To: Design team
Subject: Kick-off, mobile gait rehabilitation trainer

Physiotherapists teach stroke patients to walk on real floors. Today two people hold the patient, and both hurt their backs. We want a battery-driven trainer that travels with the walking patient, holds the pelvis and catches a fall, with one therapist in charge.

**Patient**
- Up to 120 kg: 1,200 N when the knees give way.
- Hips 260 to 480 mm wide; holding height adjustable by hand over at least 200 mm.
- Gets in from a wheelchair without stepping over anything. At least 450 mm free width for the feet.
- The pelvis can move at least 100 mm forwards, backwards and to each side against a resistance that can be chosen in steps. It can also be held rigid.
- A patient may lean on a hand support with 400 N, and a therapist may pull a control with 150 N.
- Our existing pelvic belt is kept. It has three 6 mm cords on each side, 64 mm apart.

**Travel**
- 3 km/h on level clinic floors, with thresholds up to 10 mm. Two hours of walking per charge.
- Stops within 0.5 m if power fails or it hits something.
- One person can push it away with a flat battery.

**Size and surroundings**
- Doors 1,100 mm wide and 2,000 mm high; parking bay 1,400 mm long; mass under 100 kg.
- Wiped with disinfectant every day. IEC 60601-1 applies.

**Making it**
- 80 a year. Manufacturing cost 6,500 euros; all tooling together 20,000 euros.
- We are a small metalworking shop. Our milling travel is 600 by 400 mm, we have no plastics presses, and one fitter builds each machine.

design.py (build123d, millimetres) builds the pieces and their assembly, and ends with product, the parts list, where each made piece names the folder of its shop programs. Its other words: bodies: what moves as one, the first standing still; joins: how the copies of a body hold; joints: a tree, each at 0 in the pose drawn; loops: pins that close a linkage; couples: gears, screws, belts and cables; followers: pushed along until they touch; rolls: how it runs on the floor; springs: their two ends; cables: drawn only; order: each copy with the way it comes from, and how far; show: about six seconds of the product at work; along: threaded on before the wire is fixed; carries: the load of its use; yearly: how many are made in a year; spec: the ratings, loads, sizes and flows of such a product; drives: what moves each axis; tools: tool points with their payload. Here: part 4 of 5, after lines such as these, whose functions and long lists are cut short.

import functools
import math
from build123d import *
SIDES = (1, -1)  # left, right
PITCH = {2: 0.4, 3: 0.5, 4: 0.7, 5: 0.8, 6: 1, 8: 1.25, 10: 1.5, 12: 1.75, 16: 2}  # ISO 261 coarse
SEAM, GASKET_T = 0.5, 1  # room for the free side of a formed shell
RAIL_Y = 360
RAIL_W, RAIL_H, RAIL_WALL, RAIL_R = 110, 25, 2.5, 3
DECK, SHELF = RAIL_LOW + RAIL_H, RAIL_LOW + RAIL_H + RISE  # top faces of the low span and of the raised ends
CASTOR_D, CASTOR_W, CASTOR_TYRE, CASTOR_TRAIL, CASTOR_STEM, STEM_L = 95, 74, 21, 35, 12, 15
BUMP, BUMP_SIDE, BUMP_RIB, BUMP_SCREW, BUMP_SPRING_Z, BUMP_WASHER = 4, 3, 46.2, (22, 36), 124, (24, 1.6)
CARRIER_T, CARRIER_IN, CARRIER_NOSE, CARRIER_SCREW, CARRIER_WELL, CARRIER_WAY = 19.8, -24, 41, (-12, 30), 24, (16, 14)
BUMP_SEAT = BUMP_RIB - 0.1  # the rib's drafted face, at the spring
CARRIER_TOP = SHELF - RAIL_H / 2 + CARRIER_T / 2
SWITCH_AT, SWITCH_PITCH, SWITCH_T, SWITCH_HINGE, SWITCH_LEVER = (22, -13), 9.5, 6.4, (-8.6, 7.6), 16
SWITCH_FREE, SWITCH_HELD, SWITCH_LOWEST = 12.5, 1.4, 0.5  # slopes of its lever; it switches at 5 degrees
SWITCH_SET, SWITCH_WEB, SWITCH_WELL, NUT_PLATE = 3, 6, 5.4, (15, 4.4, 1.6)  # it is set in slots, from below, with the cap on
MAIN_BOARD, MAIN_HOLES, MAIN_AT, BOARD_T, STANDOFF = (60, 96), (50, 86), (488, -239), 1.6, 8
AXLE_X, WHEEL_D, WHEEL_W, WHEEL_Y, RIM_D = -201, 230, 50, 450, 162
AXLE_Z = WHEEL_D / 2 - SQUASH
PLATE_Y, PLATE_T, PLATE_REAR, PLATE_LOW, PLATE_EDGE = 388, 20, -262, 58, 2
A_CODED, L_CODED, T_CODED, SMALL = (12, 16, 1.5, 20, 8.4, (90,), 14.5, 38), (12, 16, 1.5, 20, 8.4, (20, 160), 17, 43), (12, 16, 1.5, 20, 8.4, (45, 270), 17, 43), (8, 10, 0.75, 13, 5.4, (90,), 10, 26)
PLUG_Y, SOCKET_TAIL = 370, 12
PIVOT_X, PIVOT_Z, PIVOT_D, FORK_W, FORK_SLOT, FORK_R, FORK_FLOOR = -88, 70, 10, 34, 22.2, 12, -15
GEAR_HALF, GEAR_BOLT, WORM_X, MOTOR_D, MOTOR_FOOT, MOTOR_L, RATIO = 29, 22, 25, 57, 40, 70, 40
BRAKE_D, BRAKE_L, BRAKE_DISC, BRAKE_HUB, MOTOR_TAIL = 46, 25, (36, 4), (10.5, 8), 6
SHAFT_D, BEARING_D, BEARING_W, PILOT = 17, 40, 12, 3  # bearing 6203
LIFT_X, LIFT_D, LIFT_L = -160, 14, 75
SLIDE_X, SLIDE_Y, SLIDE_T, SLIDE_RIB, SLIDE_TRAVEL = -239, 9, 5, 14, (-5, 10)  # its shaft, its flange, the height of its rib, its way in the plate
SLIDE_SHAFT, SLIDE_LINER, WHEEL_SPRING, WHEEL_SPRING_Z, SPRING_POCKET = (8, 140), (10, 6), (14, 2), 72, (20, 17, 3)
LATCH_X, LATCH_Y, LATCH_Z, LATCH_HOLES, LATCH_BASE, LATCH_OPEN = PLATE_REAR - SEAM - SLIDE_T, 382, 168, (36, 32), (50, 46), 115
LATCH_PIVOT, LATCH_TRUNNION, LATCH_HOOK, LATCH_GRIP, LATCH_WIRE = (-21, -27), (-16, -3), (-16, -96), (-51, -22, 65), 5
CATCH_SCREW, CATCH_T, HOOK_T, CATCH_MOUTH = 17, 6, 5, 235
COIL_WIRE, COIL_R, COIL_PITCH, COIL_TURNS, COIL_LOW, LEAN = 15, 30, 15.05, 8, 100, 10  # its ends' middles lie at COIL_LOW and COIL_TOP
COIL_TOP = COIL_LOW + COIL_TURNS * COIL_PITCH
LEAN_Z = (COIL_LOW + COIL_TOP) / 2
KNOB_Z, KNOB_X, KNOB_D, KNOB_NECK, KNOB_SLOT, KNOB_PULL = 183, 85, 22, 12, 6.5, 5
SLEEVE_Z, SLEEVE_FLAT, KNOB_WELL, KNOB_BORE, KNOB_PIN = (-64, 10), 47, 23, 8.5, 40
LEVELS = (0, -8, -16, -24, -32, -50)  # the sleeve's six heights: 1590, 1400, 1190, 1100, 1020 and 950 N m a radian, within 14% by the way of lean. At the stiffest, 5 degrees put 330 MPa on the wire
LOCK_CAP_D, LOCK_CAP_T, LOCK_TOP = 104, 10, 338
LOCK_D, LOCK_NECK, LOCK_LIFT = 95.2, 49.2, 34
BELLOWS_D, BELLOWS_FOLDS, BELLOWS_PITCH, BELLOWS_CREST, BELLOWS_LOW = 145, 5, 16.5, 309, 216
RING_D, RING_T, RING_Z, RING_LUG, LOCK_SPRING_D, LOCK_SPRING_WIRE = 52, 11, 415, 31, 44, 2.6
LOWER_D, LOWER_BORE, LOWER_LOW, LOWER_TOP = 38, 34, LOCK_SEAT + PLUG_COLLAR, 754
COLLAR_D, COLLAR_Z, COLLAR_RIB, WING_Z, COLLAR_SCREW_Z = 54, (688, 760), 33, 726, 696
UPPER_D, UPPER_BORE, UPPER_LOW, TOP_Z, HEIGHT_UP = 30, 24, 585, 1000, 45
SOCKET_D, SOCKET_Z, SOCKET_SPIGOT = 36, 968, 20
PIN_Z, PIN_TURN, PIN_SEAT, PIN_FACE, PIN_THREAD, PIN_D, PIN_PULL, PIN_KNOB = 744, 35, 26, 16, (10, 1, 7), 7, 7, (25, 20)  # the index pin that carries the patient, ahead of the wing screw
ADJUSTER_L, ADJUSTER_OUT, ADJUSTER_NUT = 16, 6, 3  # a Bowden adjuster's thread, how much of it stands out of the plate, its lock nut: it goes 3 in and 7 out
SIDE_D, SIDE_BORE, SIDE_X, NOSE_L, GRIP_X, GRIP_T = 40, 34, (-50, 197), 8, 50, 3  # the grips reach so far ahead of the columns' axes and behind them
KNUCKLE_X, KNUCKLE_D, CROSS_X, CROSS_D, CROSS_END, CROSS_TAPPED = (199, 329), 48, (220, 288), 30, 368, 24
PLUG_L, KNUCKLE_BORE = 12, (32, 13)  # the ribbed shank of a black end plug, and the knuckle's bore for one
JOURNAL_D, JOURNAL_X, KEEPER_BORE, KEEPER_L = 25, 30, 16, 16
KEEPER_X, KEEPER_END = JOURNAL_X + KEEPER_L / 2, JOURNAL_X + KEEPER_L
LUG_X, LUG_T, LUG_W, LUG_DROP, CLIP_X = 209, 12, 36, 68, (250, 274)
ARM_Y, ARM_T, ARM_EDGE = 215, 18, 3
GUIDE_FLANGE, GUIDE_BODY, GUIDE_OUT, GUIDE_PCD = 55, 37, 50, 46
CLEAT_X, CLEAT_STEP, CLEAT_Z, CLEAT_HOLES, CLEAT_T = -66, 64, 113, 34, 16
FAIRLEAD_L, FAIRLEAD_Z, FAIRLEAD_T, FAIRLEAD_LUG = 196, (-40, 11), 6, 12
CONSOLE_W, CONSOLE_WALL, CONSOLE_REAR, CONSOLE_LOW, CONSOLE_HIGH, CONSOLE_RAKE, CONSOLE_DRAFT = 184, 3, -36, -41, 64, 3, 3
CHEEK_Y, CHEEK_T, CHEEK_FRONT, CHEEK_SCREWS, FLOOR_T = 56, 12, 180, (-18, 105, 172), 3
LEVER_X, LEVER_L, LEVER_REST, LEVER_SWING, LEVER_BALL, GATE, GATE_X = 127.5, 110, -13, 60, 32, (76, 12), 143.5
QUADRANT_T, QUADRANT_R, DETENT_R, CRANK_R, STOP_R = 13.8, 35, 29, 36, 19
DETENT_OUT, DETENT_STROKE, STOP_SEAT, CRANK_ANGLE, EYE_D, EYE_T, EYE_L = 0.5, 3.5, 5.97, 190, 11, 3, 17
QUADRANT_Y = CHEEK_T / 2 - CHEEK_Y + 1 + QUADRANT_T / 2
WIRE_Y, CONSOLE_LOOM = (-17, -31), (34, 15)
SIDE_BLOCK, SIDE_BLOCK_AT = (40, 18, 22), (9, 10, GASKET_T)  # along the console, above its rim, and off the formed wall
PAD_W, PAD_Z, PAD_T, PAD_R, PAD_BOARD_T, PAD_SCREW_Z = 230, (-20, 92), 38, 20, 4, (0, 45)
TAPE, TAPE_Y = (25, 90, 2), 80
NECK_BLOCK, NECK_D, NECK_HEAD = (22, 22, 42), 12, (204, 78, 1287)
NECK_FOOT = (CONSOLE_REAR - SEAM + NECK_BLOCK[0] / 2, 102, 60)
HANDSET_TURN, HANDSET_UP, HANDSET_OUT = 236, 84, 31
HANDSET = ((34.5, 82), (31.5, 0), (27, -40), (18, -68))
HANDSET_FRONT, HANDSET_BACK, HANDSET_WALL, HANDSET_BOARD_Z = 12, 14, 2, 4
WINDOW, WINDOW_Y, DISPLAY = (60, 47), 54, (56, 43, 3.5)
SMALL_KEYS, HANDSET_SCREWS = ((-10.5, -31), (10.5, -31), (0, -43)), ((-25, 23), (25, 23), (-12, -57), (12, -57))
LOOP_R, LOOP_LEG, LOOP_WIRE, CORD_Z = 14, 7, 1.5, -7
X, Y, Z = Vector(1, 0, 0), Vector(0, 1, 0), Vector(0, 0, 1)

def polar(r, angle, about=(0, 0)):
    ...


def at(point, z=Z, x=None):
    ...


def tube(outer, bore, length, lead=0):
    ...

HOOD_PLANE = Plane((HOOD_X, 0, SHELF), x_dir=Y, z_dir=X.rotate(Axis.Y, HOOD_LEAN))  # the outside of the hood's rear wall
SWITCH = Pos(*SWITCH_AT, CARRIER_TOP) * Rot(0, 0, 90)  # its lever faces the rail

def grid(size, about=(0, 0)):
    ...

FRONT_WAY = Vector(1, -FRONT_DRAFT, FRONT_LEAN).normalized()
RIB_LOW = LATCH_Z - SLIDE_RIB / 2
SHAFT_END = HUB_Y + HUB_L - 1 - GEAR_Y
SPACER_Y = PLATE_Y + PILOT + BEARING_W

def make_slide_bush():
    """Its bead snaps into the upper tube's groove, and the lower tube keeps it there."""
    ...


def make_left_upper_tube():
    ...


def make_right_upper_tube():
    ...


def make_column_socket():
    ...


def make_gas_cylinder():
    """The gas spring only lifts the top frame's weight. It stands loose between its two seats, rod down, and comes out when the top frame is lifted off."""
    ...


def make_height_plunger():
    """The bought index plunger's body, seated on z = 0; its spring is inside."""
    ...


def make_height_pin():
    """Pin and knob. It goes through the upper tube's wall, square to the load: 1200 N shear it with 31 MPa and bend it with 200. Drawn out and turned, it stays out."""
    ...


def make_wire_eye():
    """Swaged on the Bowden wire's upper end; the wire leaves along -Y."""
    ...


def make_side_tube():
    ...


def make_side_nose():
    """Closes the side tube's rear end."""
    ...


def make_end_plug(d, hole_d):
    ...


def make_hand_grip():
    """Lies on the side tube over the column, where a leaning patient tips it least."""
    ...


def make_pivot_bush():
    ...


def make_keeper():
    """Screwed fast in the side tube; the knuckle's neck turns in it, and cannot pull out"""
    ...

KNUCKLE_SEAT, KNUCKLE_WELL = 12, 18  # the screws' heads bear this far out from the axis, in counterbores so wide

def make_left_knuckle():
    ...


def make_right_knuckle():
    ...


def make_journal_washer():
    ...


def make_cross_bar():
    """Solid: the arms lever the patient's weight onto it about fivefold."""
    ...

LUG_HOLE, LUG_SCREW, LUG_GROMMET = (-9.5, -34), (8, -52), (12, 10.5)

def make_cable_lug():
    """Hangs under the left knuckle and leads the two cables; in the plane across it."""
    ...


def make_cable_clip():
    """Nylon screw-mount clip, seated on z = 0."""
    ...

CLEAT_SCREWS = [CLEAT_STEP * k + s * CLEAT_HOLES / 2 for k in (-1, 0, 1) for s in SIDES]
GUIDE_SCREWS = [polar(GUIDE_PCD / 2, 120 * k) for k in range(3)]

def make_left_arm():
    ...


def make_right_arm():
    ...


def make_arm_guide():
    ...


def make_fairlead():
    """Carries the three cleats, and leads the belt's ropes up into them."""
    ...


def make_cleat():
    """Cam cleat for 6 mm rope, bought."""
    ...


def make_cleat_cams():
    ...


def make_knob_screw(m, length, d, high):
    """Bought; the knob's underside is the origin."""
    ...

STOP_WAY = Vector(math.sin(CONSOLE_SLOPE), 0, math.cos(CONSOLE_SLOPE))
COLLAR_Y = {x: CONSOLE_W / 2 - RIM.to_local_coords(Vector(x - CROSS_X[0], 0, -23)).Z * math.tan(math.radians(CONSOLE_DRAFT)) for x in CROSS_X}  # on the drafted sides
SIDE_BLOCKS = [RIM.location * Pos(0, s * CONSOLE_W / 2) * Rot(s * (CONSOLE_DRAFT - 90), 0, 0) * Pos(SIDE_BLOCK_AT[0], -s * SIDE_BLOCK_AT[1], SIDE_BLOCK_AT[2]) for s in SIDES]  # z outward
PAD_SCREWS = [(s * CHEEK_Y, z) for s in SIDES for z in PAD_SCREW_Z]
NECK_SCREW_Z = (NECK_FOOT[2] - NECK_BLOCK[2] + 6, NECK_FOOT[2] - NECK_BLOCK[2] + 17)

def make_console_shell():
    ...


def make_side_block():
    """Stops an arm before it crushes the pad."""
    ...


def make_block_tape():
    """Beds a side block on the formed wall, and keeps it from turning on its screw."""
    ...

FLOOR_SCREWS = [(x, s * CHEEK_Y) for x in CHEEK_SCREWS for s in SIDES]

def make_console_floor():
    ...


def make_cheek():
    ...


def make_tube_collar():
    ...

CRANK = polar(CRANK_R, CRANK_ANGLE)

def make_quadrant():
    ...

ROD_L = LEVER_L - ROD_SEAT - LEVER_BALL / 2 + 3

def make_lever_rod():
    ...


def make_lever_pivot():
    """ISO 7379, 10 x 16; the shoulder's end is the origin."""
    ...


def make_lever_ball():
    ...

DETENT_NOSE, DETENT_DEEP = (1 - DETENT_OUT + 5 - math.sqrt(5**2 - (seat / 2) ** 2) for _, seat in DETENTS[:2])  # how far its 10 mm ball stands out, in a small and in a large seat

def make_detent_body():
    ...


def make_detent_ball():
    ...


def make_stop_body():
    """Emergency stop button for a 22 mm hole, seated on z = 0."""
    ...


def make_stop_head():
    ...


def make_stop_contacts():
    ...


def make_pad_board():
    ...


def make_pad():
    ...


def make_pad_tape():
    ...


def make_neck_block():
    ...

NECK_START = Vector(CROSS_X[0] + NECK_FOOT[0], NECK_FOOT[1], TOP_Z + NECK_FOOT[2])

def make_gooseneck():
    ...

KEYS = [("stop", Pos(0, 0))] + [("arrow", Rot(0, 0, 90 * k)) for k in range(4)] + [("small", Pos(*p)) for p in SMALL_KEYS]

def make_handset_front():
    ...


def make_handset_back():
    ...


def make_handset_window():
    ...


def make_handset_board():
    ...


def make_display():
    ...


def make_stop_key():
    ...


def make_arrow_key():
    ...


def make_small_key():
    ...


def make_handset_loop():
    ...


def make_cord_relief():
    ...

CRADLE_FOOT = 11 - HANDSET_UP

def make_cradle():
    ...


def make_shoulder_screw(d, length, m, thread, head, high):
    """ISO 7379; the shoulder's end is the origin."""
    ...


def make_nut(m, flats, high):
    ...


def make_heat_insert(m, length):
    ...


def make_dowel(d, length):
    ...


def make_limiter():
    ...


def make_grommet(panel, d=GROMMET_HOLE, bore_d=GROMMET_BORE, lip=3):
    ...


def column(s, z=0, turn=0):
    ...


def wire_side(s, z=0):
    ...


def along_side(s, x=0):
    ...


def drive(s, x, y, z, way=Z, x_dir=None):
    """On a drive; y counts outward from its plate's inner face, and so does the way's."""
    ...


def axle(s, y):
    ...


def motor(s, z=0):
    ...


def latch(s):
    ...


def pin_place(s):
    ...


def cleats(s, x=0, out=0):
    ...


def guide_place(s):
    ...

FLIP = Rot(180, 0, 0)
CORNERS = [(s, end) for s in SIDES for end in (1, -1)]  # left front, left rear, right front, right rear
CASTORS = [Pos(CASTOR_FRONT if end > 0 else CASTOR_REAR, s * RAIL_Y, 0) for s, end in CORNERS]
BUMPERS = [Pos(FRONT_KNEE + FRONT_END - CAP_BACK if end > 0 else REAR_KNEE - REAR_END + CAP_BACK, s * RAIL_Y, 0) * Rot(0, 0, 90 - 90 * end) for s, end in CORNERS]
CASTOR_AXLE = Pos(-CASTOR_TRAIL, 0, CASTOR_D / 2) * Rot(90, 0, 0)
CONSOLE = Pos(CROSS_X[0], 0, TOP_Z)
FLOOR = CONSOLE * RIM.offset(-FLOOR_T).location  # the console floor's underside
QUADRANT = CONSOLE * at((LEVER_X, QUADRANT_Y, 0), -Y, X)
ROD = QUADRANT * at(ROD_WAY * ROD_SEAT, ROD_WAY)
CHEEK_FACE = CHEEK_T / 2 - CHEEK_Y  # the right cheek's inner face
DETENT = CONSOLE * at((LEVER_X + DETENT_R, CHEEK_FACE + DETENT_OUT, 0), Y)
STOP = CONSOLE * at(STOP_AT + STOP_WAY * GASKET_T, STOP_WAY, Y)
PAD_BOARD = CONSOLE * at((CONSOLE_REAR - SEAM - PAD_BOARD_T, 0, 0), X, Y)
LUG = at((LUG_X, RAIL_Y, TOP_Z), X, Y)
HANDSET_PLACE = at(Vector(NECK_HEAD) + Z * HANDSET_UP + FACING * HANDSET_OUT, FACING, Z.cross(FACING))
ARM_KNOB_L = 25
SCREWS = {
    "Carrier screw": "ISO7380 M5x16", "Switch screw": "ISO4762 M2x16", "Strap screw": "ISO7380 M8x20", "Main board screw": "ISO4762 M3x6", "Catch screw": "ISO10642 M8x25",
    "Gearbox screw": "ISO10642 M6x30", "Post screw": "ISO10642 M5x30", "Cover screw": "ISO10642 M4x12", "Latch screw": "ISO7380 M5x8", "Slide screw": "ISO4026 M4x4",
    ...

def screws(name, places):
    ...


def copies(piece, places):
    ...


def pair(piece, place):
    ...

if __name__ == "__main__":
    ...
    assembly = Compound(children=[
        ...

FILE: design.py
        *pair(make_height_plunger(), pin_place),  # Height plunger
        *pair(make_height_pin(), pin_place),  # Height pin
        *pair(make_gas_cylinder(), column),  # Gas spring cylinder
        *pair(make_slide_bush(), lambda s: column(s, UPPER_LOW)),  # Slide bush
        column(1, UPPER_LOW) * make_left_upper_tube(),  # Left upper tube-1
        column(-1, UPPER_LOW) * make_right_upper_tube(),  # Right upper tube-1
        *pair(make_column_socket(), lambda s: column(s, SOCKET_Z)),  # Column socket
        *pair(make_side_tube(), lambda s: along_side(s, SIDE_X[0])),  # Side tube
        *pair(make_side_nose(), lambda s: along_side(s, SIDE_X[0])),  # Side nose
        *pair(make_end_plug(KNUCKLE_D, KNUCKLE_BORE[0]), lambda s: at((KNUCKLE_X[1], s * RAIL_Y, TOP_Z), X)),  # Knuckle plug
        *pair(make_hand_grip(), lambda s: along_side(s, -GRIP_X)),  # Hand grip
        *pair(make_pivot_bush(), along_side),  # Pivot bush
        *pair(make_keeper(), lambda s: along_side(s, JOURNAL_X + 0.1)),  # Keeper
        *screws("Keeper screw", [Pos(KEEPER_X, s * RAIL_Y, TOP_Z - SIDE_D / 2) * FLIP for s in SIDES]),  # Keeper screw
        column(1, TOP_Z) * make_left_knuckle(),  # Left knuckle-1
        column(-1, TOP_Z) * make_right_knuckle(),  # Right knuckle-1
        *pair(make_journal_washer(), lambda s: along_side(s, JOURNAL_X - 3)),  # Journal washer
        *screws("Journal screw", [along_side(s, JOURNAL_X - 3) * FLIP for s in SIDES]),  # Journal screw
        *copies(make_cross_bar(), [at((x, -CROSS_END, TOP_Z), Y) for x in CROSS_X]),  # Cross bar
        *screws("Cross screw", [at((x, s * (RAIL_Y + KNUCKLE_SEAT), TOP_Z), s * Y) for s in SIDES for x in CROSS_X]),  # Cross screw
        LUG * make_cable_lug(),  # Cable lug-1
        LUG * Pos(*LUG_HOLE, -LUG_T / 2) * FLIP * make_grommet(LUG_T, *LUG_GROMMET, 2),  # Lug grommet-1
        *screws("Lug screw", [LUG * at((0, -48, 0), -Y)]),  # Lug screw

        *screws("Braid screw", [LUG * Pos(LUG_SCREW[0] + 2, LUG_SCREW[1], -LUG_T / 2) * FLIP]),  # Braid screw
        *copies(make_cable_clip(), [Pos(x, -RAIL_Y, TOP_Z - KNUCKLE_D / 2) for x in CLIP_X]),  # Cable clip
        *screws("Clip screw", [Pos(x, -RAIL_Y, TOP_Z - KNUCKLE_D / 2 - 3) * FLIP for x in CLIP_X]),  # Clip screw
        Pos(0, ARM_Y, TOP_Z) * make_left_arm(),  # Left arm-1
        Pos(0, -ARM_Y, TOP_Z) * make_right_arm(),  # Right arm-1
        *pair(make_arm_guide(), guide_place),  # Arm guide
        *screws("Guide screw", [guide_place(s) * Pos(x, y, 5) for s in SIDES for x, y in GUIDE_SCREWS]),  # Guide screw
        *pair(make_knob_screw(6, ARM_KNOB_L, 20, 14), lambda s: Pos(CROSS_X[0], s * ARM_Y, TOP_Z - CROSS_D / 2 - ARM_KNOB_L) * FLIP),  # Arm knob
        *pair(make_fairlead(), cleats),  # Fairlead
        *copies(make_cleat(), [cleats(s, k * CLEAT_STEP, FAIRLEAD_T) for s in SIDES for k in (-1, 0, 1)]),  # Cleat
        *copies(make_cleat_cams(), [cleats(s, k * CLEAT_STEP, FAIRLEAD_T) for s in SIDES for k in (-1, 0, 1)]),  # Cleat cams
        *screws("Cleat screw", [cleats(s, x, FAIRLEAD_T + CLEAT_T - 1) for s in SIDES for x in CLEAT_SCREWS]),  # Cleat screw
        CONSOLE * make_console_shell(),  # Console shell-1
        FLOOR * make_console_floor(),  # Console floor-1
        *screws("Floor screw", [FLOOR * Pos(*p) * FLIP for p in FLOOR_SCREWS]),  # Floor screw
        FLOOR * Pos(*CONSOLE_LOOM) * FLIP * make_grommet(FLOOR_T),  # Console grommet-1
        *pair(make_cheek(), lambda s: CONSOLE * Pos(0, s * CHEEK_Y, 0)),  # Cheek
        *screws("Cheek screw", [Pos(x, s * CHEEK_Y, TOP_Z - CROSS_D / 2 - 12) * FLIP for s in SIDES for x in CROSS_X]),  # Cheek screw
        *copies(make_tube_collar(), [at((x, s * COLLAR_Y[x], TOP_Z), s * Y) for s in SIDES for x in CROSS_X]),  # Tube collar
        *copies(make_side_block(), [CONSOLE * place for place in SIDE_BLOCKS]),  # Side block
        *copies(make_block_tape(), [CONSOLE * place for place in SIDE_BLOCKS]),  # Block tape
        *screws("Block screw", [CONSOLE * place * Pos(0, 0, SIDE_BLOCK[2]) for place in SIDE_BLOCKS]),  # Block screw
        *copies(make_nut(4, 7, 3.2), [CONSOLE * place * Pos(0, 0, -SIDE_BLOCK_AT[2] - 0.95 * CONSOLE_WALL) * FLIP for place in SIDE_BLOCKS]),  # Block nut
        QUADRANT * make_quadrant(),  # Quadrant-1
        *copies(tube(18, 10.2, 1), [CONSOLE * at((LEVER_X, CHEEK_FACE + y, 0), Y) for y in (0, 1 + QUADRANT_T)]),  # Lever shim
        CONSOLE * at((LEVER_X, CHEEK_FACE, 0), Y) * make_lever_pivot(),  # Lever pivot-1
        CONSOLE * at((LEVER_X, CHEEK_FACE - 10, -STOP_R), Y) * make_dowel(6, 20),  # Lever stop-1
        QUADRANT * Pos(*CRANK, -QUADRANT_T / 2) * FLIP * make_shoulder_screw(6, 25, 5, 9.5, 10, 4.5),  # Crank pin-1
        *copies(make_wire_eye(), [QUADRANT * Pos(*CRANK, QUADRANT_Y - y) for y in WIRE_Y]),  # Wire eye
        ROD * make_lever_rod(),  # Lever rod-1
        ROD * Pos(0, 0, ROD_L) * make_lever_ball(),  # Lever ball-1
        DETENT * make_detent_body(),  # Detent-1
        DETENT * Pos(0, 0, DETENT_NOSE - DETENT_STROKE) * make_detent_ball(),  # Detent ball-1
        STOP * make_stop_body(),  # Stop button-1
        STOP * make_stop_head(),  # Stop head-1
        STOP * Pos(0, 0, -GASKET_T) * tube(29, 22, GASKET_T),  # Stop gasket-1
        STOP * Pos(0, 0, -GASKET_T - CONSOLE_WALL - 6) * tube(29, 22, 6),  # Stop nut-1
        STOP * make_stop_contacts(),  # Stop contacts-1
        PAD_BOARD * make_pad_board(),  # Pad board-1
        *copies(make_limiter(), [PAD_BOARD * Pos(y, z, PAD_BOARD_T) for y, z in PAD_SCREWS]),  # Pad spacer
        *screws("Pad screw", [PAD_BOARD * Pos(y, z, 0) * FLIP for y, z in PAD_SCREWS]),  # Pad screw
        *pair(make_pad_tape(), lambda s: PAD_BOARD * Pos(s * TAPE_Y, sum(PAD_Z) / 2, 0)),  # Pad tape
        PAD_BOARD * Pos(0, 0, -TAPE[2]) * Rot(0, 180, 0) * make_pad(),  # Pad-1
        CONSOLE * Pos(*NECK_FOOT) * make_neck_block(),  # Neck block-1
        *screws("Neck screw", [PAD_BOARD * Pos(NECK_FOOT[1], z, 0) * FLIP for z in NECK_SCREW_Z]),  # Neck screw
        Pos(NECK_START) * make_gooseneck(),  # Gooseneck-1
        HANDSET_PLACE * make_cradle(),  # Cradle-1
        HANDSET_PLACE * at((0, CRADLE_FOOT, -HANDSET_OUT), -Y) * make_heat_insert(6, 10),  # Cradle insert-1
        HANDSET_PLACE * make_handset_back(),  # Handset back-1
        HANDSET_PLACE * make_handset_front(),  # Handset front-1
        HANDSET_PLACE * Pos(0, 0, HANDSET_BOARD_Z - BOARD_T) * make_handset_board(),  # Handset board-1
        HANDSET_PLACE * Pos(0, WINDOW_Y, HANDSET_BOARD_Z) * make_display(),  # Display-1
        HANDSET_PLACE * Pos(0, WINDOW_Y, HANDSET_FRONT - 1) * make_handset_window(),  # Handset window-1
        HANDSET_PLACE * Pos(0, 0, HANDSET_BOARD_Z) * make_stop_key(),  # Stop key-1
        *copies(make_arrow_key(), [HANDSET_PLACE * Pos(0, 0, HANDSET_BOARD_Z) * place for kind, place in KEYS if kind == "arrow"]),  # Arrow key
        *copies(make_small_key(), [HANDSET_PLACE * Pos(0, 0, HANDSET_BOARD_Z) * place for kind, place in KEYS if kind == "small"]),  # Small key
        *screws("Handset screw", [HANDSET_PLACE * Pos(x, y, -3) * FLIP for x, y in HANDSET_SCREWS]),  # Handset screw
        HANDSET_PLACE * Pos(0, HANDSET[0][1], -4) * make_handset_loop(),  # Handset loop-1
        HANDSET_PLACE * at((0, HANDSET[3][1], CORD_Z), -Y) * make_cord_relief(),  # Cord relief-1
    ])


# ---------------------------------------------------------------- the product
STEEL, STAINLESS, ALUMINIUM, ACETAL = "mild steel S235", "stainless steel 304", "aluminium 6061-T6", "acetal (POM)"
BLUE, BLACK, WHITE, SATIN, POLISHED = "#5a80b0 paint", "black plastic", "#e6e7e8 plastic", "aluminium", "stainless steel"
MADE = {
    (STEEL, BLUE): ["Left span", "Right span", "Ramp", "Rear end", "Left front end", "Right front end", "Strut", "Insert", "Castor insert", "Hood boss", "Pivot fork", "Foot plate"],
    (STEEL, "black paint"): ["Spring housing", "Spring base"],
    (STEEL, "zinc steel"): ["Catch foot", "Catch hook", "Latch slide", "Battery tray", "Battery strap"],
    ("steel C45", "zinc steel"): ["Hub", "Hub washer", "Quadrant", "Lever rod"],
    ("steel C45", "#e8701c paint"): ["Pivot pin"],
    ("alloy steel 42CrMo4", "blackened steel"): ["Cross bar"],  # bought quenched and tempered
    ("brass C360", "brass"): ["Clamp shoe", "Keeper"],
    ("stainless spring steel 301", POLISHED): ["Guide arm"],
    (STAINLESS, POLISHED): ["Shaft spacer", "Column plug", "Lower tube", "Left upper tube", "Right upper tube", "Column socket", "Side tube", "Side nose", "Cable bracket", "Journal washer", "Handset loop",
                            "Lock spring", "Index spring", "Bumper spring", "Cable guide"],
    ("spring steel", "blackened steel"): ["Bending spring", "Lift spring", "Wheel spring"],
    (ALUMINIUM, SATIN): ["Left drive plate", "Right drive plate", "Left drive post", "Right drive post", "Spring ring", "Cable lug", "Left arm", "Right arm", "Fairlead", "Cheek", "Neck block", "Side block", "Pad board", "Console floor"],
    (ALUMINIUM, "black paint"): ["Left collar", "Right collar"],
    ("aluminium 7075-T6", SATIN): ["Left knuckle", "Right knuckle"],
    (ACETAL, BLACK): ["Stiffness sleeve", "Index knob", "Lock cone", "Tube collar", "Bumper carrier"],
    (ACETAL, "#b4b7ba plastic"): ["Guide bush", "Slide bush", "Pivot bush", "Arm guide"],
    ("PVC", "#23272e plastic"): ["Hand grip"],
    ("ABS", WHITE): ["Hood", "Hood wall", "Left drive cover", "Right drive cover", "Console shell"],
    ("PA12", WHITE): ["Handset front", "Handset back", "Cradle"],
    ("ABS", "#4d525a plastic"): ["Bumper cap"],
    ("acrylic", "#0c0c0e plastic"): ["Handset window"],
    ("foam", "#2e3232 plastic"): ["Pad"],
    ("silicone", "#d01824 plastic"): ["Stop key"],
    ("silicone", "#149a9a plastic"): ["Arrow key"],
    ("silicone", "#8a8d90 plastic"): ["Small key"],
    ("FR4", "green plastic"): ["Main board", "Drive board", "Handset board"],
}


def thread(male, d, start, end, pitch=None):
    return {"male": male, "d": d, "pitch": pitch or PITCH[d], "from": list(start), "to": list(end)}


def unit(name, material, finish, grams, *threads):
    return {"bought": name, "material": material, "finish": finish, "grams": grams, **({"threads": list(threads)} if threads else {})}


def socket_unit(name, kind, grams):
    return unit("panel socket " + name, "brass", "nickel", grams, thread(True, kind[1], (0, 0, -SOCKET_TAIL), (0, 0, 0), kind[2]), thread(False, kind[0], (0, 0, 3), (0, 0, -4), 1))


def plug_unit(name, kind, grams):
    return unit("moulded cable plug " + name, "pa6", "#85888c plastic", grams, thread(True, kind[0], (0, 0, 3), (0, 0, -3.5), 1))


SIGNAL, POWER, CONTACT = "M12 A-coded, 8 poles, 2 A 30 V", "M12 L-coded, 4 poles, 16 A 63 V", "M8, 3 poles, 3 A 60 V"
CASTOR = "twin-wheel swivel castor 95, stem M12 x 15, total lock, 100 kg"
GEARMOTOR = "DC motor 24 V 100 W 3300 rpm with worm gearbox 40:1 and spring-applied brake 0.5 N m 24 V 7 W, shaft 17 mm, sealed"
WHEEL = "scooter drive wheel 9 inch, aluminium rim, grey pneumatic tyre 2 bar, PCD 48"
LATCH = "vertical latch clamp with U-bolt, 3200 N"
MICROSWITCH = "subminiature microswitch with lever, 20 x 10, overtravel 1.2, 5 A, solder"
ENCODER = "magnetic shaft encoder 5 V, bore 6, 64 steps"
GAS = "gas spring 10/22, stroke 260, 100 N, plain pins 8 on both ends"
HEIGHT_PIN = "mini index plunger M10 x 1, hardened pin 7, travel 7, with rest position"
STOP_BUTTON = "medical emergency stop, hole 22, red mushroom 30, twist release, 1 NC, 3 A"
PLUNGER = "ball plunger M16 x 24, slot, steel, heavy spring, 90 to 150 N"
CLEAT = "cam cleat for 6 mm rope, holes 34"
SHOULDER = lambda d, length, m, reach, grams: unit(f"shoulder screw {d} x {length}, M{m}, ISO 7379, 12.9", "alloy steel 12.9", "blackened steel", grams, thread(True, m, (0, 0, 0), (0, 0, -reach)))
BOUGHT = {
    "Castor stem": unit(CASTOR, "steel", "zinc steel", 60, thread(True, CASTOR_STEM, (0, 0, SHELF - RAIL_H), (0, 0, SHELF - RAIL_H + STEM_L))),
    "Castor body": unit(CASTOR, "pa6", "#d9dad8 plastic", 110), "Castor brake": unit(CASTOR, "pa6", "#3d4248 plastic", 80),
    "Castor wheels": unit(CASTOR, "pa6", "#d4d6d4 plastic", 150), "Castor tyre": unit(CASTOR, "polyurethane", "#484c52 plastic", 32),
    "Bumper switch": unit(MICROSWITCH, "pbt", BLACK, 1.3), "Switch terminals": unit(MICROSWITCH, "brass", "silver-plated", 0.28), "Switch lever": unit(MICROSWITCH, "stainless steel 301", POLISHED, 0.15),
    "Nut plate": unit("twin nut plate M2, holes 9.5, for microswitches", "steel", "zinc steel", 0.7, *[thread(False, 2, (s * SWITCH_PITCH / 2, 0, 0), (s * SWITCH_PITCH / 2, 0, NUT_PLATE[2])) for s in SIDES]),
    "Switch washer": {"bought": "ISO7089 M2"}, "Cap washer": {"bought": "ISO7089 M6"},
    "Cap insert": {"bought": "INSERT M5x10"}, "Cradle insert": {"bought": "INSERT M6x10"},
    "Cap screw": SHOULDER(6, 20, 5, 9.5, 8), "Index screw": SHOULDER(6, KNOB_PIN, 5, 9.5, 12), "Crank pin": SHOULDER(6, 25, 5, 9.5, 9), "Lever pivot": unit("shoulder screw 10 x 16, M8, ISO 7379, 12.9", "alloy steel 12.9", "blackened steel", 24, thread(True, 8, (0, 0, -2.8), (0, 0, -13))),
    "Lever shim": unit("PTFE washer 10 x 18 x 1", "PTFE", "white plastic", 0.4), "Lever stop": unit("hardened dowel pin 6 m6 x 20, steel, ISO 8734", "hardened steel, 60 HRC", "ground steel", 4.4),
    "Lever ball": unit("ball knob with brass insert DIN 319 E32, M8, black", "bakelite", BLACK, 28, thread(False, 8, (0, 0, 0), (0, 0, 12))),
    "Coil stop": unit("slotted spring pin ISO 8752 6 x 30, heavy duty, 26.04 kN", "spring steel", "oiled spring steel", 3.9),
    "Slide shaft": unit("hardened and ground shaft 8 h6 x 140, chamfered", "hardened steel, 60 HRC", "ground steel", 55), "Slide liner": unit("wrapped composite bush 8 x 10 x 6", "mild steel strip with sintered bronze and PTFE lining", "tin-plated steel", 1.3),
    "Pad tape": unit("self-adhesive hook-and-loop tape 25 x 90, both halves", "pa6", BLACK, 2),
    "Detent": unit(PLUNGER, "mild steel", "blackened steel", 28, thread(True, 16, (0, 0, -24), (0, 0, 0))), "Detent ball": unit(PLUNGER, "hardened steel", "hardened steel", 4),
    "Bellows": unit("round rubber bellows, 5 folds, 145 outside, cuffs for 100 and 95, EPDM", "rubber EPDM", "black rubber", 190),
    "Grommet": unit("rubber grommet 20 x 15 x 2.5", "rubber", "black rubber", 2), "Port grommet": unit("rubber grommet 18 x 14 x 2.5", "rubber", "black rubber", 1),
    "Console grommet": unit("rubber grommet 20 x 15 x 3", "rubber", "black rubber", 2),
    "Battery": unit("sealed lead battery 12 V 12 Ah, 151 x 98 x 95", "ABS", BLACK, 3700), "Standoff": {"bought": f"STANDOFF M3x{STANDOFF}"},
    "Strap pad": unit("self-adhesive EPDM foam strip 20 x 5 x 480", "foam", "black rubber", 7), "Main fuse": unit("in-line blade fuse holder, self-adhesive, with fuse 20 A 32 V", "pa6", BLACK, 14),
    "Heat pad": unit("insulating thermal gap pad 40 x 20 x 5.5, 3 W/mK", "silicone", "grey rubber", 12),
    "Board spacer": unit("aluminium spacer 6 x 3.2 x 5", "aluminium", SATIN, 0.3),
    "Pad spacer": unit("aluminium spacer 8 x 5.2 x 3.5", "aluminium", SATIN, 0.3),
    "Socket gasket": unit("flat gasket 16 x 20 x 1, NBR", "rubber NBR", "black rubber", 0.15), "Small gasket": unit("flat gasket 10 x 13 x 1, NBR", "rubber NBR", "black rubber", 0.1),
    "Block tape": unit("double-sided foam pad 40 x 18 x 1, hole 4.5", "foam", "black rubber", 0.2),
    "Lug grommet": unit("rubber sleeve grommet 12 x 10.5 x 12", "rubber", "black rubber", 1),
    "Stop gasket": unit("flat gasket 22 x 29 x 1, NBR", "rubber NBR", "black rubber", 0.3),
    "Hood knob": unit("knurled knob screw 16, M5 x 12", "pa6", BLACK, 5, thread(True, 5, (0, 0, 0), (0, 0, -12))),
    "Arm knob": unit("knurled knob screw 20, M6 x 25, brass tip", "pa6", BLACK, 11, thread(True, 6, (0, 0, 0), (0, 0, -ARM_KNOB_L))),
    "Wing screw": unit("wing screw 66, M8 x 20", "pa6", "#2a2c2e plastic", 32, thread(True, 8, (0, 0, 0), (0, 0, 20))),
    "Main switch": unit("round rocker switch 20 mm, 16 A 24 V", "pa6", BLACK, 6),
    "Charge socket": socket_unit("M12 T-coded, 4 poles, 12 A 63 V", T_CODED, 18), "Drive socket": socket_unit(SIGNAL, A_CODED, 16), "Power socket": socket_unit(POWER, L_CODED, 18), "Bumper socket": socket_unit(CONTACT, SMALL, 7),
    "Drive plug": plug_unit(SIGNAL, A_CODED, 12), "Power plug": plug_unit(POWER, L_CODED, 17), "Bumper plug": plug_unit(CONTACT, SMALL, 5),
    **{name: unit("panel nut M16 x 1.5", "brass", "nickel", 3, thread(False, 16, (0, 0, 0), (0, 0, 3), 1.5)) for name in ("Charge nut", "Socket nut")},
    "Small nut": unit("panel nut M10 x 0.75", "brass", "nickel", 1.5, thread(False, 10, (0, 0, 0), (0, 0, 2.5), 0.75)),
    "Gearbox": unit(GEARMOTOR, "aluminium", SATIN, 650, *[thread(False, 6, (x, s * GEAR_HALF, z), (x, s * (GEAR_HALF - 12), z)) for s in SIDES for x, z in grid((2 * GEAR_BOLT, 2 * GEAR_BOLT))]),
    "Output shaft": unit(GEARMOTOR, "steel", "steel", 430, thread(False, 6, (0, 0, SHAFT_END), (0, 0, SHAFT_END - 18))),
    "Motor stator": unit(GEARMOTOR, "steel", "black paint", 780), "Motor rotor": unit(GEARMOTOR, "steel", "copper", 480),
    "Motor brake": unit(GEARMOTOR, "steel", "zinc steel", 230, *[thread(False, 3, (0, s * 13, BRAKE_L), (0, s * 13, BRAKE_L - 8)) for s in SIDES]), "Brake disc": unit(GEARMOTOR, "phenolic laminate", "dark grey plastic", 10),
    "Encoder reader": unit(ENCODER, "pa6", BLACK, 8), "Encoder ring": unit(ENCODER, "ferrite", "dark grey plastic", 4),
    "Bearing inner ring": {"bought": "BEARING 6203"}, "Bearing outer ring": {"bought": "BEARING 6203"},
    "Key": unit("parallel key A 5 x 5 x 25, DIN 6885", "steel C45", "steel", 4.7),
    "Wheel rim": unit(WHEEL, "aluminium", "#c4c3cb paint", 800), "Tyre": unit(WHEEL, "rubber", "#70767a rubber", 850),
    "Pivot liner": unit("flanged plain bush 10 x 12 x 7", "bronze", "bronze", 3), "Pin clip": {"bought": "DIN6799 8"},
    "Latch base": unit(LATCH, "steel", "zinc steel", 75), "Latch lever": unit(LATCH, "steel", "zinc steel", 28), "Latch grip": unit(LATCH, "pvc", "#ee6a1c plastic", 12), "Latch bolt": unit(LATCH, "steel", "zinc steel", 55),
    "Wire anchor": unit("Bowden wire clamp with pinch screw, M5 stud", "stainless steel", POLISHED, 8, thread(True, 5, (0, 0, 0), (0, 0, -10))),
    "Wire eye": unit("swaged eye 6 for Bowden wire 1.6", "stainless steel", POLISHED, 2.5),
    "Adjuster": unit(f"Bowden adjuster M6 x {ADJUSTER_L}", "brass", "nickel", 7, thread(True, 6, (0, 0, 0), (0, 0, -ADJUSTER_L))), "Adjuster nut": {"bought": "ISO4035 M6"}, "Block nut": {"bought": "ISO4032 M4"},
    "Gas spring rod": unit(GAS, "steel", "chrome", 240), "Gas spring cylinder": unit(GAS, "steel", "black paint", 360),
    "Height plunger": unit(HEIGHT_PIN, "steel", "zinc steel", 7, thread(True, PIN_THREAD[0], (0, 0, 0), (0, 0, -PIN_THREAD[2]), PIN_THREAD[1])), "Height pin": unit(HEIGHT_PIN, "hardened steel pin with a pa6 knob", BLACK, 13),
    "Knuckle plug": unit("ribbed rubber tube plug 48", "rubber", BLACK, 9), "Cable clip": unit("screw-mount cable clip 11.5", "pa6", BLACK, 2),
    "Cleat": unit(CLEAT, "aluminium", SATIN, 22), "Cleat cams": unit(CLEAT, "pa6", BLACK, 4),
    "Stop button": unit(STOP_BUTTON, "pa6", BLACK, 14, thread(True, 22, (0, 0, -13), (0, 0, -0.5), 1.5)), "Stop head": unit(STOP_BUTTON, "pa6", "red plastic", 9),
    "Stop nut": unit(STOP_BUTTON, "pa6", "grey plastic", 4, thread(False, 22, (0, 0, 0), (0, 0, 6), 1.5)), "Stop contacts": unit(STOP_BUTTON, "pa6", "grey plastic", 17),
    "Gooseneck": unit("gooseneck 12 mm x 220 with ball head, M10 and M6 studs, holds 1.2 N m", "steel", "black paint", 190, thread(True, 10, (0, 0, 0), (0, 0, -15)),
                      thread(True, 6, Vector(NECK_HEAD) - NECK_START + Z * 11, Vector(NECK_HEAD) - NECK_START + Z * 20)),
    "Display": unit("colour display module 2.7 inch, SPI, 5 V 0.3 W", "glass", BLACK, 18), "Cord relief": unit("push-in cord relief for 4 mm cable", "TPE", "#9a9da0 plastic", 2),
}
pieces = {**{name: {"folder": name.lower().replace(" ", "_"), "material": material, "finish": finish} for (material, finish), names in MADE.items() for name in names},
          **BOUGHT, **{name: {"bought": size, **({"finish": POLISHED} if size.startswith("ISO") else {})} for name, size in SCREWS.items()}}
pieces["Cross screw"]["finish"] = pieces["Hub screw"]["finish"] = "blackened steel"  # class 10.9
pieces["Lever rod"]["threads"] = [thread(True, 8, (0, 0, ROD_L + 2), (0, 0, ROD_L + 11))]
HAND = {1: "left", -1: "right"}
CORNER = [f"{HAND[s]} {'front' if end > 0 else 'rear'}" for s, end in CORNERS]


def nth(k, *names):
    """The copies in place k (0, 1, ...). A name with a count, such as "Foot screw*4", has so many in each place."""
    out = []
    for name, _, count in (n.partition("*") for n in names):
        out += [f"{name}-{k * int(count or 1) + i + 1}" for i in range(int(count or 1))]
    return out


def of(s, *names):
    """The copies on one side; "~" stands for Left or Right."""
    return [c for n in names for c in ([n.replace("~", HAND[s].title()) + "-1"] if "~" in n else nth(SIDES.index(s), n))]


def one(*names):
    return nth(0, *names)


def place_of(location, *point):
    return list((location * Pos(*point)).position)


def way_of(location, way):
    return list((location * Pos(*way)).position - location.position)


bodies, joins, joints, loops, couples, followers, springs, drives = {"frame": []}, [], [], [], [], [], [], []


def joint(name, kind, on, copies, point, axis, span=None, **more):
    bodies[name] = copies
    joints.append({"name": name, "type": kind, "on": on, "moves": name, "at": list(point), "axis": list(axis), **({"range": list(span)} if span else {}), **more})


def join(kind, a, *others):
    joins.extend([a, b, kind] for b in others)


def spring(copy, a, start, b, end):
    springs.append({"copy": copy, "from": [a, list(start)], "to": [b, list(end)]})


for k, corner in enumerate(CORNER):
    castor, bumper = CASTORS[k], BUMPERS[k]
    inward = way_of(bumper, -X)
    joint(f"{corner} swivel", "hinge", "frame", nth(k, "Castor body", "Castor brake"), place_of(castor, 0, 0, SHELF - RAIL_H - 10), Z)
    joint(f"{corner} castor", "hinge", f"{corner} swivel", nth(k, "Castor wheels", "Castor tyre*2"), place_of(castor * CASTOR_AXLE, 0, 0, 0), Y)
    joint(f"{corner} bumper", "slide", "frame", nth(k, "Bumper cap", "Cap insert*2", "Cap screw*2", "Cap washer*2"), place_of(bumper, BUMP_SCREW[0], 0, CARRIER_TOP), inward, (0, BUMP))
    joint(f"{corner} switch", "hinge", "frame", nth(k, "Switch lever"), place_of(bumper * SWITCH, *SWITCH_HINGE, SWITCH_T / 2), Z, (SWITCH_LOWEST - SWITCH_HELD, SWITCH_FREE - SWITCH_HELD))
    followers.append({"joint": f"{corner} switch", "between": nth(k, "Switch lever", "Bumper cap"), "toward": 1})
    spring(*nth(k, "Bumper spring"), "frame", place_of(bumper, CARRIER_WELL, 0, BUMP_SPRING_Z), f"{corner} bumper", place_of(bumper, BUMP_SEAT, 0, BUMP_SPRING_Z))
    join("press", *nth(k, "Bumper cap", "Cap insert*2"))  # knurled, and melted in

SOFTEST = LEVELS[-1]
# The height is set at any lever position, both columns together; one column alone tips the top frame, which needs the lean
FREED = {"balance lever": LEVER_SWING, "left stiffness": SOFTEST, "right stiffness": SOFTEST, "left index": KNOB_PULL, "right index": KNOB_PULL}
LEANING = {**FREED, "left height": 0, "right height": 0}  # the height pins are in
UNPINNED = {"left pin": PIN_PULL, "right pin": PIN_PULL}
SOCKET_PARTS = ("Socket gasket*3", "Small gasket"), ("Drive socket*2", "Power socket", "Bumper socket"), ("Socket nut*3", "Small nut"), ("Drive plug*2", "Power plug", "Bumper plug")

for s in SIDES:
    side, y = HAND[s], s * RAIL_Y
    in_latch = lambda p: place_of(latch(s), p[0], 0, p[1])
    # Drive: it swings on its front pin, the latch clamp draws it down through the wheel spring, and the motor turns the wheel through the worm.
    joint(f"{side} drive", "hinge", "frame", of(s, "~ drive plate", "~ drive post", "~ drive cover", "Post screw*2", "Cover screw*3", *sum(SOCKET_PARTS, ()), "Gearbox", "Motor stator", "Motor brake", "Heat pad",
                                                "Encoder reader", "Encoder screw*2", "Gearbox screw*4", "Bearing outer ring", "Board spacer*4", "Drive board", "Drive board screw*4", "Pivot liner*2", "Slide liner*2"),
          (PIVOT_X, s * (PLATE_Y + PLATE_T / 2), PIVOT_Z), Y)
    in_slide = lambda z: place_of(drive(s, SLIDE_X, SLIDE_Y, z), 0, 0, 0)
    joint(f"{side} springing", "slide", f"{side} drive", of(s, "Latch slide", "Slide shaft", "Slide screw", "Latch base", "Latch screw*4"), in_slide(LATCH_Z), Z, SLIDE_TRAVEL, holds_by="load")  # the floor moves it, through the wheel
    spring(*of(s, "Wheel spring"), f"{side} drive", in_slide(WHEEL_SPRING_Z), f"{side} springing", in_slide(RIB_LOW))
    joint(f"{side} release", "hinge", f"{side} springing", of(s, "Latch lever", "Latch grip"), in_latch(LATCH_PIVOT), -Y, (0, LATCH_OPEN), holds_by=of(s, "Latch lever", "Latch base"))
    joint(f"{side} latch bolt", "hinge", f"{side} release", of(s, "Latch bolt"), in_latch(LATCH_TRUNNION), Y)
    loops.append({"between": [f"{side} latch bolt", "frame"], "at": in_latch(LATCH_HOOK), "axis": list(Y)})
    spring(*of(s, "Lift spring"), "frame", place_of(drive(s, LIFT_X, PLATE_T / 2, DECK), 0, 0, 0), f"{side} drive", place_of(drive(s, LIFT_X, PLATE_T / 2, PLATE_LOW + LIFT_L), 0, 0, 0))
    joint(f"{side} wheel", "hinge", f"{side} drive", of(s, "Output shaft", "Bearing inner ring", "Shaft spacer", "Key", "Hub", "Hub washer", "Hub screw", "Wheel rim", "Tyre", "Wheel screw*4"), (AXLE_X, s * (SPACER_Y - BEARING_W / 2), AXLE_Z), Y)
    joint(f"{side} rotor", "hinge", f"{side} drive", of(s, "Motor rotor", "Brake disc", "Encoder ring"), place_of(motor(s), 0, 0, 0), Z)
    couples.append({"follows": f"{side} rotor", "drive": f"{side} wheel", "ratio": RATIO, "between": of(s, "Motor rotor", "Output shaft"), "unit": True})
    drives.append({"joint": f"{side} wheel", "by": of(s, "Motor stator", "Motor rotor"), "rated": 8, "peak": 20, "speed": 490, "brake": True})  # 82 rpm is 3.5 km/h; 20 N m takes 12 A; the brake holds 20 N m
    # Column: once the lock cone is lifted
    foot, coil = (0, y, LEAN_Z), of(s, "Bending spring")[0]
    joint(f"{side} lean", "hinge", "frame", [coil], foot, Y, (-LEAN, LEAN), flexes=coil, after=LEANING)
    joint(f"{side} sway", "hinge", f"{side} lean", [of(s, "Coil stop*2")[1]] + of(s, "Column plug", "Lower tube", "Spring ring", "Ring screw", "Cable bracket", "Bracket screw", "Adjuster", "Adjuster nut", "~ collar", "Height plunger", "Collar screw*2", "Wing screw", "Guide bush", "Clamp shoe*2", "Guide arm",
                                                     "Cable guide", "Gas spring rod"), foot, X, (-LEAN, LEAN), flexes=coil, after=LEANING)
    spring(coil, "frame", (0, y, COIL_LOW), f"{side} sway", (0, y, COIL_TOP))
    joint(f"{side} lock", "slide", f"{side} sway", of(s, "Lock cone", "Wire anchor"), (0, y, LOCK_TOP - 30), Z, (0, LOCK_LIFT))
    couples.append({"follows": f"{side} lock", "drive": "balance lever", "ratio": LOCK_LIFT / LEVER_SWING, "cable": True})
    spring(*of(s, "Lock spring"), f"{side} lock", (0, y, LOCK_TOP), f"{side} sway", (0, y, RING_Z))
    spring(*of(s, "Bellows"), "frame", (0, y, BELLOWS_LOW), f"{side} lock", (0, y, LOCK_TOP - LOCK_CAP_T))  # a boot, held by its stretched cuffs
    joint(f"{side} stiffness", "slide", "frame", of(s, "Stiffness sleeve", "Index screw"), (0, y, KNOB_Z), Z, (SOFTEST, 0), after={f"{side} index": KNOB_PULL}, holds_by=of(s, "Index knob", "Spring housing"))
    joint(f"{side} index", "slide", f"{side} stiffness", of(s, "Index knob"), (SLEEVE_FLAT + 6, y, KNOB_Z), X, (0, KNOB_PULL))
    spring(*of(s, "Index spring"), f"{side} index", (SLEEVE_FLAT + KNOB_WELL, y, KNOB_Z), f"{side} stiffness", (SLEEVE_FLAT + KNOB_PIN, y, KNOB_Z))
    joint(f"{side} height", "slide", f"{side} sway", of(s, "~ upper tube", "Slide bush", "Gas spring cylinder", "Column socket", "Side tube", "Side nose", "Hand grip", "Pivot bush", "Keeper", "Keeper screw"),
          (0, y, WING_Z), Z, (COLLAR_Z[1] - SOCKET_Z, HEIGHT_UP), after={**FREED, **UNPINNED}, holds_by=of(s, "Height pin", "~ upper tube"))
    joint(f"{side} pin", "slide", f"{side} sway", of(s, "Height pin"), place_of(pin_place(s), 0, 0, 0), way_of(pin_place(s), Z), (0, PIN_PULL), holds_by=of(s, "Height pin", "Height plunger"))
    join("weld", *of(s, "~ span", "Ramp*2", "Pivot fork", "Insert*7"))  # MIG
    front, rear = of(s, "Ramp*2")
    join("weld", *of(s, "~ front end"), front, "Strut-1", of(s, "Castor insert*2")[0])
    join("weld", *of(s, "Rear end"), rear, of(s, "Castor insert*2")[1])
    join("weld", "Strut-1", *of(s, "Hood boss"), f"Insert-{15 + SIDES.index(s)}")
    join("weld", *of(s, "Spring housing", "Spring base"))
    join("weld", *of(s, "Catch foot", "Catch hook"))
    join("weld", *of(s, "Lower tube", "Column plug"))  # TIG, as all the stainless steel
    join("weld", *of(s, "Column socket", "~ upper tube", "Side tube"))
    join("weld", *of(s, "Side nose", "Side tube"))
    join("snap", *of(s, "~ front end", "Port grommet"))
    join("press", coil, *of(s, "Column plug"))  # screwed onto its tight thread, and onto the base's likewise; it grips harder when it is unwound
    for stub, pin in zip(of(s, "Spring base", "Column plug"), of(s, "Coil stop*2")):
        join("press", stub, pin)
    join("press", *of(s, "Bellows", "Spring housing"))
    join("snap", *of(s, "~ upper tube", "Slide bush"))
    join("rests", *of(s, "Column plug", "Gas spring rod"))  # it only ever pushes
    join("rests", *of(s, "Column socket", "Gas spring cylinder"))
    join("glue", *of(s, "Block tape", "Side block"), "Console shell-1")
    join("glue", *of(s, "~ drive post", "Heat pad"))  # by its own tack
    join("press", *of(s, "~ knuckle", "Knuckle plug"))
    join("glue", *of(s, "Side tube", "Hand grip"))
    join("press", *of(s, "~ drive plate", "Pivot liner*2", "Slide liner*2"))
    join("press", *of(s, "Motor rotor", "Encoder ring"))
    join("glue", *of(s, "~ collar", "Guide arm"))
    join("solder", *of(s, "Guide arm", "Cable guide"))

HANDSET_COPIES = one("Handset back", "Handset front", "Handset board", "Display", "Handset window", "Stop key", "Arrow key*4", "Small key*3", "Handset screw*4", "Handset loop", "Cord relief")
joint("top frame", "hinge", "left height", one("Left knuckle", "Right knuckle", "Knuckle plug*2", "Journal washer*2", "Journal screw*2", "Cross bar*2", "Cross screw*4", "Cable lug", "Lug grommet", "Lug screw", "Braid screw", "Cable clip*2", "Clip screw*2",
                                               "Console shell", "Console floor", "Floor screw*6", "Console grommet", "Cheek*2", "Cheek screw*4", "Tube collar*4", "Side block*2", "Block tape*2", "Block screw*2", "Block nut*2", "Lever shim*2", "Lever pivot", "Lever stop", "Detent", "Stop button",
                                               "Stop gasket", "Stop nut", "Stop contacts", "Pad board", "Pad spacer*4", "Pad screw*4", "Pad tape*2", "Pad", "Neck block", "Neck screw*2", "Gooseneck", "Cradle", "Cradle insert") + nth(1, "Adjuster*2", "Adjuster nut*2") + HANDSET_COPIES,
      (GRIP_X + 62, RAIL_Y, TOP_Z), X)
loops += [{"between": ["right height", "top frame"], "at": [x, -RAIL_Y, TOP_Z], "axis": list(X)} for x in (KEEPER_END + 20, SIDE_X[1] - 17)]
for s in SIDES:
    joint(f"{HAND[s]} arm", "slide", "top frame", of(s, "~ arm", "Arm guide", "Guide screw*3", "Arm knob", "Fairlead", "Cleat*3", "Cleat cams*3", "Cleat screw*6"), (CROSS_X[0], s * ARM_Y, TOP_Z), s * Y,
          (PAD_W / 2 + ARM_T / 2 - ARM_Y, RAIL_Y - KNUCKLE_D / 2 - GUIDE_OUT - ARM_T / 2 - ARM_Y), holds_by=[*of(s, "Arm knob"), "Cross bar-1"])
joint("balance lever", "hinge", "top frame", one("Quadrant", "Crank pin", "Wire eye*2", "Lever rod", "Lever ball"), place_of(QUADRANT, 0, 0, 0), Y, (0, LEVER_SWING), holds_by=one("Detent ball", "Quadrant"))
joint("detent", "slide", "top frame", one("Detent ball"), place_of(DETENT, 0, 0, 0), -Y, (DETENT_NOSE - DETENT_DEEP, DETENT_NOSE))
followers.append({"joint": "detent", "between": one("Detent ball", "Quadrant"), "toward": -1})
joint("stop button", "slide", "top frame", one("Stop head"), place_of(STOP, 0, 0, 10), -STOP_WAY, (0, 5), holds_by=one("Stop head", "Stop button"))
join("glue", *one("Hood", "Hood wall"))  # solvent cement
join("weld", *one("Quadrant", "Lever rod"))
join("linked", *one("Crank pin", "Wire eye*2"))
for part in one("Pad", "Pad board"):  # the pad pulls off for cleaning, and uncovers the console's screws
    join("glue", part, *one("Pad tape*2"))
join("glue", *one("Handset front", "Handset window"))
join("solder", *one("Handset board", "Display"))
join("glue", *one("Battery strap", "Strap pad", "Main fuse"))
join("snap", *one("Cable lug", "Lug grommet"))
join("snap", *one("Hood", "Main switch"))
join("press", *one("Battery tray", "Standoff*4"))
join("snap", *one("Console shell", "Tube collar*4"))
join("snap", *one("Console floor", "Console grommet"))
join("press", *one("Cheek*2")[1:], "Lever stop-1")
join("press", *one("Cradle", "Cradle insert"))  # knurled, and melted in
join("glue", *one("Handset back", "Handset loop"))
join("snap", *one("Handset back", "Cord relief"))
join("rests", *one("Handset back", "Cradle"))
joins += [[a, b, "snap"] for a, b in zip(one("Left span", "Right span"), one("Grommet*2"))]


# ---------------------------------------------------------------- order of assembly
def put(copies, way=None, travel=40, **more):
    return {"put": copies, **({"from": list(way), "travel": travel} if way is not None else {}), **more}


def group(name, steps, way=None, travel=40, **more):
    return [{"group": name, "steps": steps}, put(["@" + name], way, travel, **more)]


def chassis_steps():
    steps = [put(one("Strut")), put(["Insert-15", "Insert-16"], -Z), put(one("Hood boss*2"), -HOOD_PLANE.z_dir)]
    for s in SIDES:
        (front, rear), (front_insert, rear_insert) = of(s, "Ramp*2"), of(s, "Castor insert*2")
        steps += [put(of(s, "~ front end"), s * Y), put([front_insert], -Z), put([front], -X), put(of(s, "~ span"), -X), put(of(s, "Insert*7"), -Z), put(of(s, "Pivot fork"), Z),
                  put([rear], -X), put(of(s, "Rear end"), -X), put([rear_insert], -Z)]
    return steps + [put(one("Grommet*2", "Port grommet*2"), Z, 10), *[step for s in SIDES for step in group(f"{HAND[s]} catch", [put(of(s, "Catch foot")), put(of(s, "Catch hook"), Z)], Z)], put(one("Catch screw*4"), Z)]


def corner_steps(k):
    out, name = way_of(BUMPERS[k], X), CORNER[k]
    cap = group(f"{name} cap", [put(nth(k, "Bumper cap")), put(nth(k, "Cap insert*2"), -Z)], path=[list(Vector(out) * -3), [0, 0, 50]])
    return [*group(f"{name} carrier", [put(nth(k, "Bumper carrier")), put(nth(k, "Bumper switch", "Switch terminals", "Switch lever"), Z), put(nth(k, "Nut plate"), Z), put(nth(k, "Switch washer*2"), -Z),
                                       put(nth(k, "Switch screw*2"), -Z), put(nth(k, "Bumper spring"), out)], out),
            put(nth(k, "Carrier screw*2"), -Z), *cap, put(nth(k, "Cap washer*2"), -Z), put(nth(k, "Cap screw*2"), -Z), put(nth(k, "Castor stem", "Castor body", "Castor brake", "Castor wheels", "Castor tyre*2"), -Z)]


def drive_steps(s):
    out, side, front = s * Y, HAND[s], Vector(FRONT_WAY.X, s * FRONT_WAY.Y, FRONT_WAY.Z)
    (inner, outer), mouth = of(s, "Pivot liner*2"), polar(12, CATCH_MOUTH)
    post = [put(of(s, "~ drive post")), put(of(s, "Heat pad"), X), put(of(s, "Board spacer*4"), X), put(of(s, "Drive board"), X), put(of(s, "Drive board screw*4"), X)]
    gaskets, sockets, nuts, plugs = (of(s, *names) for names in SOCKET_PARTS)
    cover = [put(of(s, "~ drive cover")), put(gaskets, front, 10), put(sockets, front, 20), put(nuts, -front, 15)]
    low, high = of(s, "Slide liner*2")
    slide = [put([high], path=[[0, 0, -10], list(out * -30)]), put([low], -Z), put(of(s, "Wheel spring"), -out), put(of(s, "Latch slide"), -out), put(of(s, "Slide shaft"), -Z, 160), put(of(s, "Slide screw"), -out)]
    bench = [put(of(s, "~ drive plate")), put([inner], -out), put([outer], out), *slide, put(of(s, "Bearing inner ring", "Bearing outer ring"), -out), put(of(s, "Gearbox", "Output shaft", "Motor stator", "Motor rotor", "Motor brake", "Brake disc"), -out, 110),
             put(of(s, "Gearbox screw*4"), out), put(of(s, "Encoder ring", "Encoder reader"), Z), put(of(s, "Encoder screw*2"), Z), *group(f"{side} post", post, -out, 80), put(of(s, "Post screw*2"), out),
             *group(f"{side} cover", cover, -out, 90), put(of(s, "Cover screw*3"), -X), put(of(s, "Shaft spacer"), out, 90), put(of(s, "Key"), way_of(axle(s, 0), X), 10),
             put(of(s, "Hub"), out, 50), put(of(s, "Hub washer"), out), put(of(s, "Hub screw"), out)]
    return [put(of(s, "Lift spring"), Z), *group(f"{side} drive unit", bench, Z, 80), put(of(s, "Pivot pin"), -out, 45), put(of(s, "Pin clip"), Z, 15),
            put(of(s, "Latch base", "Latch lever", "Latch grip", "Latch bolt"), path=[[mouth[0], 0, mouth[1]], [-16, 0, 0], [0, 0, 60]]), put(of(s, "Latch screw*4"), -X), put(of(s, "Wheel rim", "Tyre"), out, 60), put(of(s, "Wheel screw*4"), out),
            put(plugs, front, 10)]


def column_steps(s):
    side, tall, lug = HAND[s], LOWER_TOP - LOWER_LOW + 50, way_of(wire_side(s), X)
    (base_pin, plug_pin), screwed = of(s, "Coil stop*2"), {"lead": COIL_PITCH, "at": [0, s * RAIL_Y, LEAN_Z]}
    lower = [put(of(s, "Column plug")), put([plug_pin], X), put(of(s, "Lower tube"), Z, 50)]
    foot = [put(of(s, "Spring base")), put([base_pin], X), put(of(s, "Spring housing"), Z, 80), put(of(s, "Bending spring"), path=[[0, 0, 3 * COIL_PITCH], [0, 0, 170]], **screwed), put(of(s, "Stiffness sleeve"), Z, 170),
            put(of(s, "Index knob"), X), put(of(s, "Index spring"), X), put(of(s, "Index screw"), X, 60), *group(f"{side} lower column", lower, path=[[0, 0, 3 * COIL_PITCH], [0, 0, 70]], **screwed),
            put(of(s, "Foot plate"), -Z), put(of(s, "Base screw*4"), -Z)]
    ring = [put(of(s, "Spring ring")), put(of(s, "Cable bracket"), lug), put(of(s, "Bracket screw"), lug), put(of(s, "Adjuster nut"), Z), put(of(s, "Adjuster"), Z)]
    return [*group(f"{side} foot", foot, Z), put(of(s, "Foot screw*4"), Z), put(of(s, "Bellows"), Z, tall), put(of(s, "Lock cone"), Z, tall), put(of(s, "Wire anchor"), Z), put(of(s, "Lock spring"), Z, tall),
            *group(f"{side} ring", ring, Z, tall), put(of(s, "Ring screw"), way_of(wire_side(s), Y)), put(of(s, "Gas spring rod", "Gas spring cylinder"), Z, tall)]
